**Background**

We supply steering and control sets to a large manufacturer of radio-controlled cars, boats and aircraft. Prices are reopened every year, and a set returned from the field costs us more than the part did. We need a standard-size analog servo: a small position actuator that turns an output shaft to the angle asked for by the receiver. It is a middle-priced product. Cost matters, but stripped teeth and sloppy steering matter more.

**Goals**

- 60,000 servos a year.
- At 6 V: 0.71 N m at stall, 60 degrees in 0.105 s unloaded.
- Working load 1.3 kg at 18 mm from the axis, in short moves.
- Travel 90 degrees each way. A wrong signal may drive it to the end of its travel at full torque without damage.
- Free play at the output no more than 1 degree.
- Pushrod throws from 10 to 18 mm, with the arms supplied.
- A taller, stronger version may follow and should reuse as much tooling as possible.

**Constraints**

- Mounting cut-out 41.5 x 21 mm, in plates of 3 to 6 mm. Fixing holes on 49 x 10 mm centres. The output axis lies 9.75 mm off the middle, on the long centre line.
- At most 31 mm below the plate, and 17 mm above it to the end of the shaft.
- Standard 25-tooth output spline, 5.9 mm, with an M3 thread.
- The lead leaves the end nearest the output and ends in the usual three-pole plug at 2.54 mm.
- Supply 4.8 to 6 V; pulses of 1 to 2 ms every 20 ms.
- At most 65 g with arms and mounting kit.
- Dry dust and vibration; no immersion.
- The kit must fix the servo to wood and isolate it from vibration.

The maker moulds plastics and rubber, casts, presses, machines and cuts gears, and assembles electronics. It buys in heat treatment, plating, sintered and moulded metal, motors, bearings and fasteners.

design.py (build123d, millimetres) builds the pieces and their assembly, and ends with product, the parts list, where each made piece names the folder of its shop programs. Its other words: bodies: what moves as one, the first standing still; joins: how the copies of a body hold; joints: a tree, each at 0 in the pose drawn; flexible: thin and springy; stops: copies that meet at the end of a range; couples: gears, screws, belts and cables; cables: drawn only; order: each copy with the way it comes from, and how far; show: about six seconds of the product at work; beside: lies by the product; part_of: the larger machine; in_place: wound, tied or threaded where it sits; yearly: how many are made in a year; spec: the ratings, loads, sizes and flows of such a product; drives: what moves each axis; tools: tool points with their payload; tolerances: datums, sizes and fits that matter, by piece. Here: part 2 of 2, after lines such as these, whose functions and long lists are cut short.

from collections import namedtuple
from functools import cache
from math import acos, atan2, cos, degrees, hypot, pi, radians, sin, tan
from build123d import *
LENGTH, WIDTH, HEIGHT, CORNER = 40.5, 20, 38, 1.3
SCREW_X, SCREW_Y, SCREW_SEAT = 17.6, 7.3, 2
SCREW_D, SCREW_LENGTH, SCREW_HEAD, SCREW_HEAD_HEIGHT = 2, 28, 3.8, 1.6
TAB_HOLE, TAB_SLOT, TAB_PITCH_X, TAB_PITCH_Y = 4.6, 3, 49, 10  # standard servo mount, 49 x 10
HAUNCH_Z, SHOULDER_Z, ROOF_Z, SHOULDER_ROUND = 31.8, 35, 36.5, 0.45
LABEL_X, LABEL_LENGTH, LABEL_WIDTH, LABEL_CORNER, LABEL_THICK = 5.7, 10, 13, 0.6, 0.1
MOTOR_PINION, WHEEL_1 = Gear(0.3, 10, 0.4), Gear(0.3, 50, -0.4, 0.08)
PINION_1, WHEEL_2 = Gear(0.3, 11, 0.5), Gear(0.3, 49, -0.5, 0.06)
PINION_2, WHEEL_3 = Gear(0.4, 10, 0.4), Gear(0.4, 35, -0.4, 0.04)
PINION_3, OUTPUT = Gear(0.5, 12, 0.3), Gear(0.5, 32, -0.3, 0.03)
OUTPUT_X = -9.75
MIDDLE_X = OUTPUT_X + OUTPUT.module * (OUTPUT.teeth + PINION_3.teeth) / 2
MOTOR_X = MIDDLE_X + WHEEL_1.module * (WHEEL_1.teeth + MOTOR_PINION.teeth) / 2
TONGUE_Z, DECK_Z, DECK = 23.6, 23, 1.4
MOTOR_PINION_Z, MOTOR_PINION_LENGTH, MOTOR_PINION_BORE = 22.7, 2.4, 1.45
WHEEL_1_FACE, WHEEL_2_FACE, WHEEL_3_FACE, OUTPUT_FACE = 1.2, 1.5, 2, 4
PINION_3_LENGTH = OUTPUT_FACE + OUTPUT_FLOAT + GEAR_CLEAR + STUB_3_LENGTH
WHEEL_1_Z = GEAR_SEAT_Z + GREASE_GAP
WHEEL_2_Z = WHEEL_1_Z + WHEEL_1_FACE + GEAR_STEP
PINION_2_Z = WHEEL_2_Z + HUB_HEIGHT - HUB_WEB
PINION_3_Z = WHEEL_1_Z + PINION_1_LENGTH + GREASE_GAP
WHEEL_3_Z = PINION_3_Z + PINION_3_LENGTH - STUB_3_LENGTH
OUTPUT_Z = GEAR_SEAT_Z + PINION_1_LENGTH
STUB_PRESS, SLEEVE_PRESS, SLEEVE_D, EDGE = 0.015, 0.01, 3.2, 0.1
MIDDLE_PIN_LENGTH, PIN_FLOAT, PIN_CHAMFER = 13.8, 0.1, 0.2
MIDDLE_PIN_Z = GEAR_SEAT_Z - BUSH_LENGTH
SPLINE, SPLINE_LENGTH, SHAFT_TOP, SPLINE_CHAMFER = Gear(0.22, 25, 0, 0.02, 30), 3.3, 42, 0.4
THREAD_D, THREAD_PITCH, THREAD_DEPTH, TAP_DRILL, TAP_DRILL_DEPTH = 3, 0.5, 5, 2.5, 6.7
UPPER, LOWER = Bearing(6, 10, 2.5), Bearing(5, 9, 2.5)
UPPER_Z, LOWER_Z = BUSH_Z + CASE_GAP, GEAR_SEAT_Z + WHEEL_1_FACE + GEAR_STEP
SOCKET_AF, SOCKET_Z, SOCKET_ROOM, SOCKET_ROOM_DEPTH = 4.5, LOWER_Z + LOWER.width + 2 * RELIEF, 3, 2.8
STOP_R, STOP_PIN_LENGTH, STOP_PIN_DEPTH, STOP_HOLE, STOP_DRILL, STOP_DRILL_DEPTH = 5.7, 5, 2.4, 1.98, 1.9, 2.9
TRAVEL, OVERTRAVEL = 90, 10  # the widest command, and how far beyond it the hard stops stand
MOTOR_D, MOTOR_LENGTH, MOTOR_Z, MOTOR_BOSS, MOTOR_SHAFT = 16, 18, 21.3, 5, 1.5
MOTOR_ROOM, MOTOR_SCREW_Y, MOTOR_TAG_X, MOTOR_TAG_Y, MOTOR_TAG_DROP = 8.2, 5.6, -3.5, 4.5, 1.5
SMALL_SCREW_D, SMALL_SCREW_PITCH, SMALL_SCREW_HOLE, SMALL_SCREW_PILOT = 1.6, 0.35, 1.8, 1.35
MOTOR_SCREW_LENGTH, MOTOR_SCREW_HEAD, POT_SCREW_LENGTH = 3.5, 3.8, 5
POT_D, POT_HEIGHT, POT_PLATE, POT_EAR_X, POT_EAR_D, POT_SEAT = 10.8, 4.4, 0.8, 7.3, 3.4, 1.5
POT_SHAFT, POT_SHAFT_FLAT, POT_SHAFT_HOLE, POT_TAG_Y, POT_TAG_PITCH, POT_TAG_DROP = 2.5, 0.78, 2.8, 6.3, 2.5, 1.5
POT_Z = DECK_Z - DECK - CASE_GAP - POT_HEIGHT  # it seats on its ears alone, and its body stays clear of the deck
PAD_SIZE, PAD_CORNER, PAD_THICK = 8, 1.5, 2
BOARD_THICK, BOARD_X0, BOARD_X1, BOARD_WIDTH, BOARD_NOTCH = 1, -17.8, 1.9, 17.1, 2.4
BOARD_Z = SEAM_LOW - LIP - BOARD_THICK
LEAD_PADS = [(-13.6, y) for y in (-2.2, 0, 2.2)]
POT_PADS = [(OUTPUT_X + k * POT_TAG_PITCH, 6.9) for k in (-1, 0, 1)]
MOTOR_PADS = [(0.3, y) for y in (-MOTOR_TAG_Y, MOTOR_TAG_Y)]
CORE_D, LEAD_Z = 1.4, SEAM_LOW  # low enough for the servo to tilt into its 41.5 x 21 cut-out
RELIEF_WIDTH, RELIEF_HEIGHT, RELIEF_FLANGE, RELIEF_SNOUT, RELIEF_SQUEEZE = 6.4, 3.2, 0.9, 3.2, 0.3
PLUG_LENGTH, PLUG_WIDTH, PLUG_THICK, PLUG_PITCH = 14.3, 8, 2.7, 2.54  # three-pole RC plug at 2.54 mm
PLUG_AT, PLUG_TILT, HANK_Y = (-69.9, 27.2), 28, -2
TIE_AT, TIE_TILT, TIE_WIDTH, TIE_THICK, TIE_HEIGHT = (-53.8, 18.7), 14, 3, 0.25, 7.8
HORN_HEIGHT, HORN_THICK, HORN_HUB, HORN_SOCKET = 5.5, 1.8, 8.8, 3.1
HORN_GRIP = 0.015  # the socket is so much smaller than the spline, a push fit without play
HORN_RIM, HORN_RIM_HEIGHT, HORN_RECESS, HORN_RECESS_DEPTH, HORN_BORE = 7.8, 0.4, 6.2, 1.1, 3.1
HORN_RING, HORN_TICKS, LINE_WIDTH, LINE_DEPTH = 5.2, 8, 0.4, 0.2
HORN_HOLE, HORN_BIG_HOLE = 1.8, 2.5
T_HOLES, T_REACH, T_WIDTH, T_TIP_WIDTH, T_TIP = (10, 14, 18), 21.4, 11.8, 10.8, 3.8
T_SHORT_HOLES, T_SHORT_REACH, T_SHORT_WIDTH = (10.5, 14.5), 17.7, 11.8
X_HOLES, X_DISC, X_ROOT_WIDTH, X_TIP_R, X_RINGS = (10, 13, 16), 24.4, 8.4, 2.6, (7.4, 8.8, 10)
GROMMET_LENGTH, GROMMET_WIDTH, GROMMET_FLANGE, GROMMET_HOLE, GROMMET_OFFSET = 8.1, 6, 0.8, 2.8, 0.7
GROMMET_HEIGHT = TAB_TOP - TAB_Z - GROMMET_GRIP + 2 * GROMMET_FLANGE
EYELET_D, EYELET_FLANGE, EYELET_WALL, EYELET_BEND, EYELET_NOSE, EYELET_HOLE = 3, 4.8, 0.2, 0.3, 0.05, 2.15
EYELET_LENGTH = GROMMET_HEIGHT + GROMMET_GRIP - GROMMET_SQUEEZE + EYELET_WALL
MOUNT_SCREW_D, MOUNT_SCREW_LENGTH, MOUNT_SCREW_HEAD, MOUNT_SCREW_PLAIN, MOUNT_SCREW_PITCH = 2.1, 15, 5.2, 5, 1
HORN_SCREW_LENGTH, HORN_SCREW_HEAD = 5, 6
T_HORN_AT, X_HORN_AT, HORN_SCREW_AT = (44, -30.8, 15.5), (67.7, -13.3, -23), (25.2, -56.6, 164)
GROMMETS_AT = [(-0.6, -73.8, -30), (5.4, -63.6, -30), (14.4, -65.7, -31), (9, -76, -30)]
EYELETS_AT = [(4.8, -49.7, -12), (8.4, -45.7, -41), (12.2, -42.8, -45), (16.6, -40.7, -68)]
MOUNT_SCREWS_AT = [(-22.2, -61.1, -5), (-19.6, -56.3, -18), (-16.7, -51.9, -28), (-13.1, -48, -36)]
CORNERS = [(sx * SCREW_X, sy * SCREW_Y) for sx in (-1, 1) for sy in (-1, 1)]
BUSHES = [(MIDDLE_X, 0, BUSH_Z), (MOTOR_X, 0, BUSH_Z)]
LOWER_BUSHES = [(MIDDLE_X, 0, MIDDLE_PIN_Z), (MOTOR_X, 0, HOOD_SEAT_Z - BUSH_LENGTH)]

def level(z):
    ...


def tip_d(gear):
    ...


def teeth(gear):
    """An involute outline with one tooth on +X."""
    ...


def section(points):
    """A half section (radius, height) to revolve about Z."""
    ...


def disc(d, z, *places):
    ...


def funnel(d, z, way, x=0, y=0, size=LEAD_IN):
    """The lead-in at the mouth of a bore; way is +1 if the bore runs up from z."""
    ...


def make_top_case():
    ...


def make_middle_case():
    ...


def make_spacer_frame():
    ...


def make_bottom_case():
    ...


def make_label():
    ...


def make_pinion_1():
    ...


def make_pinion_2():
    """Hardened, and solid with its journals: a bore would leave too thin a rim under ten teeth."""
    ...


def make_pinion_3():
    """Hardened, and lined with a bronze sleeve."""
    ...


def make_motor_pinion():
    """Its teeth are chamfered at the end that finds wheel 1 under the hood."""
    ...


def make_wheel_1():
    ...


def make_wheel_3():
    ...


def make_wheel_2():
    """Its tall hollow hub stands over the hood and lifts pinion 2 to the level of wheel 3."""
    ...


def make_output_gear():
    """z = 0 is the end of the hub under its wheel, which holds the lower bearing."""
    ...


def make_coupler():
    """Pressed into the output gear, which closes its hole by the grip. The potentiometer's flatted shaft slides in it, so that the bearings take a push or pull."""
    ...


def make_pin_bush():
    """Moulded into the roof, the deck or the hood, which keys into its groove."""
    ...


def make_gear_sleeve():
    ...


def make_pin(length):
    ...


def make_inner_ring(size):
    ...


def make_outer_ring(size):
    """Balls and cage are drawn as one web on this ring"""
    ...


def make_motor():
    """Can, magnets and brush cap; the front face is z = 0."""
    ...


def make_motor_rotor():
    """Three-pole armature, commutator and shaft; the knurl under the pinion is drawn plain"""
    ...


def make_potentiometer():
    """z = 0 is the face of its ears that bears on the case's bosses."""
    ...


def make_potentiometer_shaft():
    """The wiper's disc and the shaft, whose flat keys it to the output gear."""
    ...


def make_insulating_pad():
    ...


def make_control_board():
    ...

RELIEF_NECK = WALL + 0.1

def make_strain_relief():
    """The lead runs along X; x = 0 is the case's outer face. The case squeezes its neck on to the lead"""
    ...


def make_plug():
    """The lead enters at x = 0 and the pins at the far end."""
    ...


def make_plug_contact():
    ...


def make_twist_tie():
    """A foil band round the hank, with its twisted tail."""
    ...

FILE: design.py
# ---------------------------------------------------------------- horns and mounting kit
def horn(outline, rings):
    """A plate on a splined hub, with a rim round the screw's recess and engraved circles."""
    top, plate, crest = HORN_HEIGHT, HORN_HEIGHT - HORN_THICK, HORN_HEIGHT + HORN_RIM_HEIGHT
    rim, recess = HORN_RIM / 2, HORN_RECESS / 2
    with BuildPart() as body:
        extrude(outline.moved(Location((0, 0, plate))), HORN_THICK)
        chamfer(body.faces().sort_by(Axis.Z)[-1].outer_wire().edges(), 0.2)
        extrude(disc(HORN_HUB, plate), -plate, taper=1)
        revolve(section([(recess, top), (rim + 0.1, top), (rim - 0.1, crest), (recess, crest)]), Axis.Z)
        revolve(section([(0, top - HORN_RECESS_DEPTH), (recess, top - HORN_RECESS_DEPTH), (recess + 0.05, top), (recess + 0.3, crest), (0, crest)]), Axis.Z, mode=Mode.SUBTRACT)
        extrude(scale(teeth(SPLINE), 1 - HORN_GRIP / tip_d(SPLINE), mode=Mode.PRIVATE), HORN_SOCKET, mode=Mode.SUBTRACT)
        add(funnel(tip_d(SPLINE) - 0.6, 0, 1, size=0.5), mode=Mode.SUBTRACT)
        extrude(disc(HORN_BORE, 0), top, mode=Mode.SUBTRACT)
        for r in rings:
            revolve(section([(r, top - LINE_DEPTH), (r + LINE_WIDTH / 2, top), (r - LINE_WIDTH / 2, top)]), Axis.Z, mode=Mode.SUBTRACT)
        with BuildSketch(level(top - LINE_DEPTH / 2)):
            with PolarLocations((rim + 0.2 + HORN_RING) / 2, HORN_TICKS):
                Rectangle(HORN_RING - rim - 0.2, LINE_WIDTH / 2)
        extrude(amount=LINE_DEPTH, mode=Mode.SUBTRACT)
    return body.part


def make_t_horn():
    root, tip, short = T_WIDTH / 2, T_TIP_WIDTH / 2, T_SHORT_WIDTH / 2
    with BuildSketch() as outline:
        with BuildLine():
            ThreePointArc((tip, T_TIP - T_REACH), (root, 0), (tip, T_REACH - T_TIP))
            ThreePointArc((tip, T_REACH - T_TIP), (0, T_REACH), (-tip, T_REACH - T_TIP))
            Polyline((-tip, T_REACH - T_TIP), (-root, short), (short - T_SHORT_REACH, short))
            ThreePointArc((short - T_SHORT_REACH, short), (-T_SHORT_REACH, 0), (short - T_SHORT_REACH, -short))
            Polyline((short - T_SHORT_REACH, -short), (-root, -short), (-tip, T_TIP - T_REACH))
            ThreePointArc((-tip, T_TIP - T_REACH), (0, -T_REACH), (tip, T_TIP - T_REACH))
        make_face()
        fillet(outline.vertices().filter_by(lambda v: abs(v.X + root) < 0.01 or abs(abs(v.X) - tip) < 0.01), 1)
        with Locations([(0, side * r) for r in T_HOLES[::2] for side in (-1, 1)] + [(-T_SHORT_HOLES[1], 0)]):
            Circle(HORN_HOLE / 2, mode=Mode.SUBTRACT)
        with Locations((0, -T_HOLES[1]), (0, T_HOLES[1]), (-T_SHORT_HOLES[0], 0)):
            Circle(HORN_BIG_HOLE / 2, mode=Mode.SUBTRACT)
    return horn(outline.sketch, [HORN_RING])


def make_four_point_horn():
    root = (((X_DISC / 2) ** 2 - (X_ROOT_WIDTH / 2) ** 2) ** 0.5, X_ROOT_WIDTH / 2)
    reach = (X_HOLES[-1] - root[0], root[1])
    lean = atan2(reach[1], -reach[0]) - acos(X_TIP_R / hypot(*reach))
    touch = (X_HOLES[-1] + X_TIP_R * cos(lean), X_TIP_R * sin(lean))
    with BuildSketch() as point:
        with BuildLine():
            Polyline(touch, root, (root[0], -root[1]), (touch[0], -touch[1]))
            ThreePointArc((touch[0], -touch[1]), (X_HOLES[-1] + X_TIP_R, 0), touch)
        make_face()
    with BuildSketch() as outline:
        Circle(X_DISC / 2)
        with PolarLocations(0, 4):
            add(point.sketch)
        fillet(outline.vertices().filter_by(lambda v: abs(hypot(v.X, v.Y) - X_DISC / 2) < 0.01), 1)
        for r in X_HOLES:
            with PolarLocations(r, 4):
                Circle(HORN_HOLE / 2, mode=Mode.SUBTRACT)
    return horn(outline.sketch, [HORN_RING, *X_RINGS])


def make_grommet():
    """Two flanges on a neck that fills the tab's hole and slot."""
    with BuildPart() as grommet:
        with BuildSketch(level(0), level(GROMMET_HEIGHT - GROMMET_FLANGE)):
            with Locations((GROMMET_OFFSET, 0)):
                RectangleRounded(GROMMET_WIDTH, GROMMET_LENGTH, 0.5)
        extrude(amount=GROMMET_FLANGE)
        fillet(grommet.edges().group_by(Axis.Z)[0] + grommet.edges().group_by(Axis.Z)[-1], 0.3)
        with BuildSketch(level(GROMMET_FLANGE)):
            Circle(TAB_HOLE / 2)
            Rectangle(GROMMET_WIDTH / 2 - GROMMET_OFFSET, TAB_SLOT, align=(Align.MAX, Align.CENTER))
        extrude(amount=GROMMET_HEIGHT - 2 * GROMMET_FLANGE)
        extrude(disc(GROMMET_HOLE, 0), GROMMET_HEIGHT, mode=Mode.SUBTRACT)
    return grommet.part


def make_eyelet():
    """A drawn cup whose bottom is pierced out; z = 0 is the flange's underside."""
    r, t, end = EYELET_D / 2, EYELET_WALL, EYELET_WALL - EYELET_LENGTH
    with BuildPart() as eyelet:
        with BuildSketch(Plane.XZ) as half:
            Polygon((0, end), (r, end), (r, 0), (EYELET_FLANGE / 2, 0), (EYELET_FLANGE / 2, t), (r - t, t), (r - t, end + t), (0, end + t), align=None)
            for corner, radius in (((r, 0), EYELET_BEND), ((r - t, t), EYELET_BEND + t), ((r - t, end + t), EYELET_NOSE), ((r, end), EYELET_NOSE + t)):
                fillet(half.vertices().sort_by_distance(corner)[0], radius)
        revolve(axis=Axis.Z)
        extrude(disc(EYELET_HOLE, 0), -EYELET_LENGTH, mode=Mode.SUBTRACT)
    return eyelet.part


def screw(d, length, head, height, rim, point=0):
    """A screw with a domed head and a cross recess; z = 0 bears on the work; the thread is plain"""
    with BuildPart() as body:
        with BuildSketch(Plane.XZ):
            with BuildLine():
                end = [(0.1, -length), (d / 2, point - length)] if point else [(0.38 * d, -length), (d / 2, 0.12 * d - length)]
                Polyline((0, height), (0, -length), *end, (d / 2, 0), (head / 2, 0), (head / 2, rim))
                TangentArc((0, height), (head / 2, rim), tangent=(1, 0))
            make_face()
        revolve(axis=Axis.Z)
        with BuildSketch(Plane.XZ, Plane.YZ):
            Polygon((-0.08 * head, 0.15 * height), (0.08 * head, 0.15 * height), (0.33 * head, height), (-0.33 * head, height), align=None)
        extrude(amount=0.06 * head, both=True, mode=Mode.SUBTRACT)
    return body.part


def make_mounting_screw():
    r, lead = MOUNT_SCREW_D / 2, MOUNT_SCREW_PITCH
    with BuildPart() as turn:
        with BuildLine():
            Helix(lead, lead, r)
        sweep(section([(r + 0.05, -0.42 * lead), (r + 0.05, 0.42 * lead), (r - 0.3, 0.2 * lead), (r - 0.3, -0.2 * lead)]), is_frenet=True)
    with BuildPart() as body:
        add(screw(MOUNT_SCREW_D, MOUNT_SCREW_LENGTH, MOUNT_SCREW_HEAD, 1.7, 0.45, 1.8))
        for k in range(int((MOUNT_SCREW_LENGTH - MOUNT_SCREW_PLAIN) / lead) - 1):
            with Locations(Location((0, 0, -MOUNT_SCREW_PLAIN - (k + 1) * lead - lead / 8), (0, 0, 45))):
                add(turn.part, mode=Mode.SUBTRACT)
    return body.part


# ---------------------------------------------------------------- placing
def meshed(gear, mate, mate_turn, toward):
    """The turn at which a gear's teeth fall into the gaps of a mate that sees it in the direction toward."""
    phase = (toward - mate_turn) * mate.teeth / 360
    return (toward + 180 - (0.5 - phase) * 360 / gear.teeth) % (360 / gear.teeth)


TURN_3 = meshed(PINION_3, OUTPUT, 0, 0)
TURN_2 = meshed(PINION_2, WHEEL_3, TURN_3, 0)
TURN_1 = meshed(PINION_1, WHEEL_2, TURN_2, 180)
TURN_MOTOR = meshed(MOTOR_PINION, WHEEL_1, TURN_1, 0)


def on_axis(x, z, turn=0):
    return Location((x, 0, z), (0, 0, turn))


def flat(at):
    return Location((at[0], at[1], 0), (0, 0, at[2]))


def lying(at, head, end, length):
    """A headed piece that rests on the rim of its head and on its far end."""
    tilt = atan2(head / 2 - end / 2, length)
    return flat(at) * Location((0, 0, head / 2 * cos(tilt)), (0, degrees(tilt) - 90, 0))


FLIP = Rotation(180, 0, 0)
PLUG_PLACE = Location((PLUG_AT[0], HANK_Y, PLUG_AT[1]), (0, PLUG_TILT, 0))

if __name__ == "__main__":
    bush, contact = make_pin_bush(), make_plug_contact()
    grommet, eyelet, mounting_screw = make_grommet(), make_eyelet(), make_mounting_screw()
    case_screw = screw(SCREW_D, SCREW_LENGTH, SCREW_HEAD, SCREW_HEAD_HEIGHT, 0.9, 1.6)
    motor_screw = screw(SMALL_SCREW_D, MOTOR_SCREW_LENGTH, MOTOR_SCREW_HEAD, 1.2, 0.4)
    pot_screw = screw(SMALL_SCREW_D, POT_SCREW_LENGTH, 3, 1.3, 0.7, 1.3)
    assembly = Compound(children=[
        Location() * make_middle_case(),  # Middle case-1
        Location() * make_top_case(),  # Top case-1
        Location() * make_spacer_frame(),  # Spacer frame-1
        Location() * make_bottom_case(),  # Bottom case-1
        *[Location((x, y, SCREW_SEAT)) * FLIP * case_screw for x, y in CORNERS],  # Case screw
        Location((LABEL_X, 0, ROOF_Z)) * make_label(),  # Label-1
        on_axis(OUTPUT_X, LOWER_Z) * make_output_gear(),  # Output gear-1
        on_axis(OUTPUT_X - STOP_R, OUTPUT_Z + OUTPUT_FACE - STOP_PIN_DEPTH) * make_pin(STOP_PIN_LENGTH),  # Stop pin-1
        on_axis(OUTPUT_X, UPPER_Z) * make_inner_ring(UPPER),  # Upper bearing inner-1
        on_axis(OUTPUT_X, UPPER_Z) * make_outer_ring(UPPER),  # Upper bearing outer-1
        on_axis(OUTPUT_X, LOWER_Z) * make_inner_ring(LOWER),  # Lower bearing inner-1
        on_axis(OUTPUT_X, LOWER_Z) * make_outer_ring(LOWER),  # Lower bearing outer-1
        on_axis(MIDDLE_X, WHEEL_3_Z + WHEEL_3_FACE, TURN_3) * FLIP * make_wheel_3(),  # Third wheel-1
        on_axis(MIDDLE_X, PINION_3_Z + PINION_3_LENGTH, TURN_3) * FLIP * make_pinion_3(),  # Third pinion-1
        on_axis(MOTOR_X, WHEEL_2_Z, TURN_2) * make_wheel_2(),  # Second wheel-1
        on_axis(MOTOR_X, PINION_2_Z, TURN_2) * make_pinion_2(),  # Second pinion-1
        on_axis(MIDDLE_X, WHEEL_1_Z, TURN_1) * make_wheel_1(),  # First wheel-1
        on_axis(MIDDLE_X, WHEEL_1_Z, TURN_1) * make_pinion_1(),  # First pinion-1
        on_axis(MOTOR_X, MOTOR_PINION_Z, TURN_MOTOR) * make_motor_pinion(),  # Motor pinion-1
        on_axis(MIDDLE_X, MIDDLE_PIN_Z) * make_pin(MIDDLE_PIN_LENGTH),  # Middle pin-1
        *[Location(at) * bush for at in BUSHES + LOWER_BUSHES],  # Pin bush
        on_axis(MIDDLE_X, PINION_3_Z) * make_gear_sleeve(),  # Gear sleeve-1
        on_axis(OUTPUT_X, SOCKET_Z) * make_coupler(),  # Coupler-1
        on_axis(MOTOR_X, MOTOR_Z) * make_motor(),  # Motor-1
        on_axis(MOTOR_X, MOTOR_Z) * make_motor_rotor(),  # Motor rotor-1
        *[Location((MOTOR_X, side * MOTOR_SCREW_Y, DECK_Z)) * motor_screw for side in (-1, 1)],  # Motor screw
        on_axis(OUTPUT_X, POT_Z) * make_potentiometer(),  # Potentiometer-1
        on_axis(OUTPUT_X, POT_Z) * make_potentiometer_shaft(),  # Potentiometer shaft-1
        *[on_axis(OUTPUT_X + side * POT_EAR_X, POT_Z - POT_PLATE) * FLIP * pot_screw for side in (-1, 1)],  # Potentiometer screw
        on_axis(OUTPUT_X, POT_Z - POT_PLATE - PAD_THICK) * make_insulating_pad(),  # Insulating pad-1
        Location((0, 0, BOARD_Z)) * make_control_board(),  # Control board-1
        Location((-LENGTH / 2, 0, LEAD_Z)) * make_strain_relief(),  # Strain relief-1
        PLUG_PLACE * make_plug(),  # Plug-1
        *[PLUG_PLACE * Location((0, k * PLUG_PITCH, 0)) * contact for k in (-1, 0, 1)],  # Plug contact
        Location((TIE_AT[0], HANK_Y, TIE_AT[1]), (0, TIE_TILT, 0)) * make_twist_tie(),  # Twist tie-1
        flat(T_HORN_AT) * make_t_horn(),  # T horn-1
        flat(X_HORN_AT) * make_four_point_horn(),  # Four point horn-1
        lying(HORN_SCREW_AT, HORN_SCREW_HEAD, THREAD_D, HORN_SCREW_LENGTH - 0.12 * THREAD_D) * screw(THREAD_D, HORN_SCREW_LENGTH, HORN_SCREW_HEAD, 1.8, 0.4),  # Horn screw-1
        *[flat(at) * grommet for at in GROMMETS_AT],  # Grommet
        *[lying(at, EYELET_FLANGE, EYELET_D, EYELET_LENGTH - EYELET_WALL) * eyelet for at in EYELETS_AT],  # Eyelet
        *[lying(at, MOUNT_SCREW_HEAD, MOUNT_SCREW_D - 0.2, MOUNT_SCREW_LENGTH - 1.7) * mounting_screw for at in MOUNT_SCREWS_AT],  # Mounting screw
    ])


def numbered(name, count):
    return [f"{name}-{k + 1}" for k in range(count)]


def wire(d, finish, points):
    """A cable on the case through points, each with the heading that its neighbours give it."""
    spots = [Vector(p) for p in points]
    ways = [(b - a).normalized() for a, b in zip(spots, spots[1:])]
    headings = [ways[0], *((a + b).normalized() for a, b in zip(ways, ways[1:])), ways[-1]]
    return {"d": d, "finish": finish, "through": [["case", [round(v, 2) for v in p], [round(v, 3) for v in h]] for p, h in zip(spots, headings)]}


def run(d, finish, *points):
    return {"d": d, "finish": finish, "through": [["case", list(p), list(h)] for p, h in points]}


# The lead is folded in a hank: x, y and z of its middle core
HANK = [(-29.5, 1.4, 8.2), (-36.5, 1.6, 9.1), (-42, 1.4, 9.4), (-48, -0.4, 12), (-54.4, -2, 16), (-59, -2, 16.5), (-63, -2, 14.9), (-67.5, -2, 13), (-71.8, -2, 13.2), (-73.6, -2, 16.6),
        (-72.6, -2, 20.2), (-69.5, -2, 21.6), (-64.5, -2, 20.6), (-54.1, -2, 17.4), (-46, -2, 13.7), (-41, -2, 11.1), (-38.4, -2, 11.3), (-37.8, -2, 13.8), (-40.6, -2, 16.2), (-46, -2, 16.9),
        (-53.8, -2, 18.7), (-59.5, -1, 20.4), (-64, 1.5, 19.5), (-67.5, 2.4, 20.2), (-66.5, 2.4, 23), (-62, 0.8, 22.8), (-53.5, -2, 20.1), (-46, -2, 18.4), (-41.4, -2, 18.3), (-39.6, -2, 20.6), (-41, -2, 23.8),
        (-44.2, -2, 25.3), (-47, -2, 24.1), (-50, -2, 21.8), (-53.2, -2, 21.4), (-58, -2, 22.5), (-63.6, -2, 24.3)]
UP, DOWN, OUT = (0, 0, 1), (0, 0, -1), (-1, 0, 0)
BOARD_TOP = BOARD_Z + BOARD_THICK


def core(k, finish):
    """One core of the lead, from the hole into which its stripped end is bent, through the strain relief and the hank to its contact."""
    pad, y, plug_way = LEAD_PADS[k + 1], k * CORE_D, (-cos(radians(PLUG_TILT)), 0, sin(radians(PLUG_TILT)))
    inside = run(CORE_D, finish, ((*pad, LEAD_Z), OUT), ((RELIEF_NECK + RELIEF_FLANGE - LENGTH / 2, y, LEAD_Z), OUT), ((-RELIEF_FLANGE - RELIEF_SNOUT - LENGTH / 2, y, LEAD_Z), OUT))
    hank = wire(CORE_D, finish, [(x, v + y, z) for x, v, z in HANK])
    end = run(CORE_D, finish, *((tuple((PLUG_PLACE * Location((x, k * PLUG_PITCH, 0))).position), plug_way) for x in (0, -2)))
    return {**inside, "through": inside["through"] + hank["through"] + end["through"]}


def motor_wire(side, finish):
    pad, z = MOTOR_PADS[side > 0], MOTOR_Z - MOTOR_LENGTH - 1.1
    return run(0.8, finish, ((MOTOR_X + MOTOR_TAG_X - 0.2, pad[1], z), OUT), ((pad[0] + BOARD_Z - z, pad[1], z), OUT), ((*pad, BOARD_Z), UP))


def pot_wire(k, finish):
    """Folded once across the bay: 35 long, so that the board is soldered beside the open case and swings out again."""
    (x, y), tag, bend, fold = POT_PADS[k], POT_Z - POT_PLATE - POT_TAG_DROP, 2, -5
    upper, lower, across, back = tag - bend, tag - 3 * bend, (0, -1, 0), (0, 1, 0)
    return run(0.6, finish, ((x, POT_TAG_Y, tag), DOWN), ((x, POT_TAG_Y - bend, upper), across), ((x, fold, upper), across), ((x, fold - bend, upper - bend), DOWN),
               ((x, fold, lower), back), ((x, y - lower + BOARD_TOP, lower), back), ((x, y, BOARD_TOP), DOWN))


SMOKE = "#2e2728 smoked plastic"
MOTOR = "brushed DC motor 16 x 18, 6 V, 2 A and 5.3 mN m at stall, 20000 rpm, knurled shaft"
POT = "rotary potentiometer 5k linear, 220 degrees, flatted shaft"
PLUG = "RC servo plug, 3 poles at 2.54 mm, 3 A, with crimp contacts"
UPPER_BEARING, LOWER_BEARING = "ball bearing MR106 6 x 10 x 2.5", "ball bearing MR95 5 x 9 x 2.5"


def hinge(name, x, z):
    return {"name": name, "type": "hinge", "on": "case", "moves": name, "at": [x, 0, z], "axis": [0, 0, 1]}


def put(copies, way, travel):
    return {"put": copies if isinstance(copies, list) else [copies], "from": list(way), "travel": travel}


def pair(name, first, second, way):
    return {"group": name, "steps": [{"put": [first]}, put(second, way, 12)]}


product = {
    "name": "Standard analog RC servo with metal gears",
    "yearly": 60000,
    "part_of": "radio-controlled model",
    "pieces": {
        "Top case": {"folder": "top_case", "material": "PC", "finish": SMOKE},
        "Middle case": {"folder": "middle_case", "material": "PC", "finish": SMOKE},
        "Spacer frame": {"folder": "spacer_frame", "material": "ABS", "finish": "#18181a plastic"},
        "Bottom case": {"folder": "bottom_case", "material": "PC", "finish": SMOKE},
        "Label": {"folder": "label", "material": "PET", "finish": "#8c8c90 plastic"},
        "Output gear": {"folder": "output_gear", "material": "stainless steel 420", "finish": "stainless steel"},
        # The third wheel is cut from bar that is sold heat-treated, 32 HRC
        "Third wheel": {"folder": "third_wheel", "material": "alloy steel 42CrMo4", "finish": "steel"},
        "Third pinion": {"folder": "third_pinion", "material": "alloy steel 42CrMo4", "finish": "steel"},
        "Second wheel": {"folder": "second_wheel", "material": "brass C360", "finish": "brass"},
        "Second pinion": {"folder": "second_pinion", "material": "alloy steel 42CrMo4", "finish": "steel"},
        "First wheel": {"folder": "first_wheel", "material": "brass C360", "finish": "brass"},
        "First pinion": {"folder": "first_pinion", "material": "phosphor bronze", "finish": "bronze"},
        "Motor pinion": {"folder": "motor_pinion", "material": "brass C360", "finish": "brass"},
        "Pin bush": {"folder": "pin_bush", "material": "brass C360", "finish": "brass"},
        "Gear sleeve": {"folder": "gear_sleeve", "material": "phosphor bronze", "finish": "bronze"},
        "Coupler": {"folder": "coupler", "material": "acetal (POM)", "finish": "grey plastic"},
        "Control board": {"folder": "control_board", "material": "FR4", "finish": "green"},
        "Insulating pad": {"folder": "insulating_pad", "material": "foam", "finish": "grey foam"},
        "Strain relief": {"folder": "strain_relief", "material": "rubber NBR", "finish": "black rubber"},
        "T horn": {"folder": "t_horn", "material": "PA6-GF30", "finish": "#2b292b plastic"},
        "Four point horn": {"folder": "four_point_horn", "material": "PA6-GF30", "finish": "#2b292b plastic"},
        "Grommet": {"folder": "grommet", "material": "rubber NBR", "finish": "black rubber"},
        "Eyelet": {"folder": "eyelet", "material": "brass C260", "finish": "brass"},
        "Case screw": {"bought": "TAPPING 2x28"},
        # A dry patch locks the motor's screws: liquid thread locker would crack the PC deck
        "Motor screw": {"bought": "truss head screw M1.6 x 3.5, cross recess, with dry nylon locking patch", "material": "steel", "finish": "zinc steel", "grams": 0.11,
                        "threads": [{"male": True, "d": SMALL_SCREW_D, "pitch": SMALL_SCREW_PITCH, "from": [0, 0, 0], "to": [0, 0, -MOTOR_SCREW_LENGTH]}]},
        "Potentiometer screw": {"bought": "TAPPING 1.6x5"},
        "Stop pin": {"bought": "hardened and ground dowel pin 2 x 5", "material": "bearing steel 100Cr6", "finish": "steel", "grams": 0.12},
        "Middle pin": {"bought": "hardened and ground needle roller 2 x 13.8", "material": "bearing steel 100Cr6", "finish": "steel", "grams": 0.34},
        "Upper bearing inner": {"bought": UPPER_BEARING, "material": "bearing steel 100Cr6", "finish": "steel", "grams": 0.22},
        "Upper bearing outer": {"bought": UPPER_BEARING, "material": "bearing steel 100Cr6", "finish": "steel", "grams": 0.38},
        "Lower bearing inner": {"bought": LOWER_BEARING, "material": "bearing steel 100Cr6", "finish": "steel", "grams": 0.2},
        "Lower bearing outer": {"bought": LOWER_BEARING, "material": "bearing steel 100Cr6", "finish": "steel", "grams": 0.34},
        "Motor": {"bought": MOTOR, "material": "steel", "finish": "zinc steel", "grams": 11.5,
                  "threads": [{"male": False, "d": SMALL_SCREW_D, "pitch": SMALL_SCREW_PITCH, "from": [0, side * MOTOR_SCREW_Y, 0], "to": [0, side * MOTOR_SCREW_Y, -2.4]} for side in (-1, 1)]},
        "Motor rotor": {"bought": MOTOR, "material": "steel", "finish": "copper", "grams": 4.5},
        "Potentiometer": {"bought": POT, "material": "PBT-GF30", "finish": "#27508c plastic", "grams": 1.2},
        "Potentiometer shaft": {"bought": POT, "material": "brass C360", "finish": "nickel", "grams": 0.6},
        "Plug": {"bought": PLUG, "material": "PA6", "finish": "white plastic", "grams": 0.25},
        "Plug contact": {"bought": PLUG, "material": "phosphor bronze", "finish": "gold", "grams": 0.08},
        "Twist tie": {"bought": "foil twist tie 3 mm", "material": "PET", "finish": "gold", "grams": 0.1, "flexible": True},
        "Horn screw": {"bought": "truss head screw M3 x 5, cross recess, with locking patch", "material": "steel", "finish": "blackened steel", "grams": 0.45,
                       "threads": [{"male": True, "d": THREAD_D, "pitch": THREAD_PITCH, "from": [0, 0, 0], "to": [0, 0, -HORN_SCREW_LENGTH]}]},
        "Mounting screw": {"bought": "flange head wood screw 2.1 x 15, cross recess", "material": "steel", "finish": "nickel", "grams": 0.47},
    },
    "bodies": {
        "case": ["Middle case-1"],
        "output": ["Output gear-1", "Stop pin-1", "Upper bearing inner-1", "Lower bearing outer-1", "Coupler-1", "Potentiometer shaft-1"],
        "gear 3": ["Third wheel-1", "Third pinion-1", "Gear sleeve-1"],
        "gear 2": ["Second wheel-1", "Second pinion-1"],
        "gear 1": ["First wheel-1", "First pinion-1"],
        "rotor": ["Motor rotor-1", "Motor pinion-1"],
    },
    # Teeth and pins run in silicone grease, which is not drawn
    "joins": [
        ["Third pinion-1", "Third wheel-1", "press"], ["Second pinion-1", "Second wheel-1", "press"], ["First pinion-1", "First wheel-1", "press"],
        ["Motor pinion-1", "Motor rotor-1", "press"], ["Stop pin-1", "Output gear-1", "press"],
        ["Gear sleeve-1", "Third pinion-1", "press"], ["Coupler-1", "Output gear-1", "press"],
        ["Top case-1", "Pin bush-1", "overmould"], ["Top case-1", "Pin bush-2", "overmould"], ["Middle case-1", "Pin bush-3", "overmould"], ["Middle case-1", "Pin bush-4", "overmould"],
        ["Label-1", "Top case-1", "glue"], ["Insulating pad-1", "Potentiometer-1", "glue"],
    ],
    # The sleeve's light press holds only in these close bands
    "tolerances": {
        "Gear sleeve": {"features": [{"at": [SLEEVE_D / 2, 0, PINION_3_LENGTH / 2], "size": "js6"}]},
        "Third pinion": {"features": [{"at": [0, 0, PINION_3_LENGTH / 2], "size": "JS6"}]},
    },
    "joints": [
        {**hinge("output", OUTPUT_X, UPPER_Z), "range": [-TRAVEL, TRAVEL]},
        hinge("gear 3", MIDDLE_X, WHEEL_3_Z), hinge("gear 2", MOTOR_X, PINION_2_Z), hinge("gear 1", MIDDLE_X, WHEEL_1_Z), hinge("rotor", MOTOR_X, MOTOR_Z),
    ],
    "stops": [{"joint": "output", "at": way * (TRAVEL + OVERTRAVEL), "between": ["Stop pin-1", "Top case-1"]} for way in (-1, 1)],
    "couples": [
        {"follows": "gear 3", "drive": "output", "ratio": -OUTPUT.teeth / PINION_3.teeth, "between": ["Third pinion-1", "Output gear-1"]},
        {"follows": "gear 2", "drive": "gear 3", "ratio": -WHEEL_3.teeth / PINION_2.teeth, "between": ["Second pinion-1", "Third wheel-1"]},
        {"follows": "gear 1", "drive": "gear 2", "ratio": -WHEEL_2.teeth / PINION_1.teeth, "between": ["First pinion-1", "Second wheel-1"]},
        {"follows": "rotor", "drive": "gear 1", "ratio": -WHEEL_1.teeth / MOTOR_PINION.teeth, "between": ["Motor pinion-1", "First wheel-1"]},
    ],
    # A third of stall is the working load, in a model's short moves: held, it puts 4 W into the motor, and such servos have no cut-out
    "drives": [{"joint": "output", "by": ["Motor-1", "Motor rotor-1"], "rated": 0.24, "peak": 0.71, "speed": 570, "brake": False}],
    "tools": [{"on": "Output gear-1", "at": [OUTPUT_X, 0, SHAFT_TOP], "payload_kg": 1.3}],
    # Supply: one rail, 4.8 to 6 V and 2 A at stall, from the receiver by the red and brown cores to J1; the orange core brings the pulse.
    # Motor: driven by the bridge Q1 to Q4 on tracks for 2.5 A, from the pads M1 by the red and black wires.
    # Potentiometer: on the servo chip's own 2.5 V rail, wiper to its position input, from the pads RV1 by three wires; the trimmer R16 sets neutral.
    # There is no brake, fan or stop button: between drive pulses the bridge is open, and the coasting motor's voltage damps the loop.
    # The flat lead is drawn as three round cores
    "cables": [
        core(-1, "#dc5a2e plastic"), core(0, "#c41e1a plastic"), core(1, "#6e3a22 plastic"),
        motor_wire(-1, "red plastic"), motor_wire(1, "black plastic"),
        pot_wire(0, "red plastic"), pot_wire(1, "yellow plastic"), pot_wire(2, "green plastic"),
    ],
    "order": [
        pair("gear 1", "First wheel-1", "First pinion-1", UP),
        pair("gear 2", "Second wheel-1", "Second pinion-1", UP),
        {"group": "gear 3", "steps": [{"put": ["Third wheel-1"]}, put("Third pinion-1", DOWN, 12), put("Gear sleeve-1", DOWN, 10)]},
        {"group": "motor", "steps": [{"put": ["Motor-1", "Motor rotor-1"]}, put("Motor pinion-1", UP, 10)]},
        {"group": "output", "steps": [{"put": ["Output gear-1"]}, put("Stop pin-1", UP, 20), put("Coupler-1", DOWN, 8)]},
        # The cases are moulded round their bushes, not pushed on to them
        {"group": "top", "steps": [{"put": ["Pin bush-1", "Pin bush-2"]}, put("Top case-1", UP, 15), put("Label-1", UP, 10)]},
        {"put": ["Pin bush-3", "Pin bush-4"]},
        put("Middle case-1", DOWN, 15),
        # Upside down, with nothing loose in it
        put(["Potentiometer-1", "Potentiometer shaft-1"], DOWN, 25),
        put(numbered("Potentiometer screw", 2), DOWN, 15),
        put("Insulating pad-1", DOWN, 10),
        # Upright: the gears. Gear 1 slides in from the side, the case is set down over the motor, and everything else comes from above
        {"put": ["@gear 1"], "path": [[0, 0, 1.1], [0, -22, 0]]},
        put("Middle pin-1", UP, 16),
        put("@motor", DOWN, 20),
        put(numbered("Motor screw", 2), UP, 20),
        put("@gear 2", UP, 14),
        put(["Lower bearing inner-1", "Lower bearing outer-1"], UP, 12),
        put("@output", UP, 12),
        put("@gear 3", UP, 18),
        put(["Upper bearing inner-1", "Upper bearing outer-1"], UP, 12),
        put("@top", UP, 22),
        # Gripped over both cases and turned on to its top, where it stays until the screws are in
        put("Spacer frame-1", DOWN, 14),
        # Lead, relief and wires are fitted to the board beside the case; the motor's tags, which stand free, are soldered last, and then neutral is trimmed
        pair("board", "Control board-1", "Strain relief-1", OUT),
        put("@board", DOWN, 10),
        put("Bottom case-1", DOWN, 10),
        put(numbered("Case screw", 4), DOWN, 32),
        {"put": ["Plug-1", *numbered("Plug contact", 3)], "from": [-1, 0, 0], "travel": 10},
        {"put": ["Twist tie-1"], "in_place": "tied"},
        put(["T horn-1", "Four point horn-1", "Horn screw-1", *numbered("Grommet", 4), *numbered("Eyelet", 4), *numbered("Mounting screw", 4)], UP, 10),
    ],
    "beside": ["T horn-1", "Four point horn-1", "Horn screw-1", *numbered("Grommet", 4), *numbered("Eyelet", 4), *numbered("Mounting screw", 4)],
    "show": [{"move": {"output": 60}, "seconds": 1}, {"move": {"output": -60}, "seconds": 1.5}, {"move": {"output": TRAVEL}, "seconds": 1.5}, {"move": {"output": -TRAVEL}, "seconds": 1.5}, {"move": {"output": 0}, "seconds": 1}],
    "spec": {"grams": 56, "volts": 6, "watts": 12, "loads": [{"joint": "output", "newton_metres": 0.71}, {"on": "Output gear-1", "newtons": 71, "way": [0, 1, 0], "at": [OUTPUT_X, 0, SHAFT_TOP]}]},
}
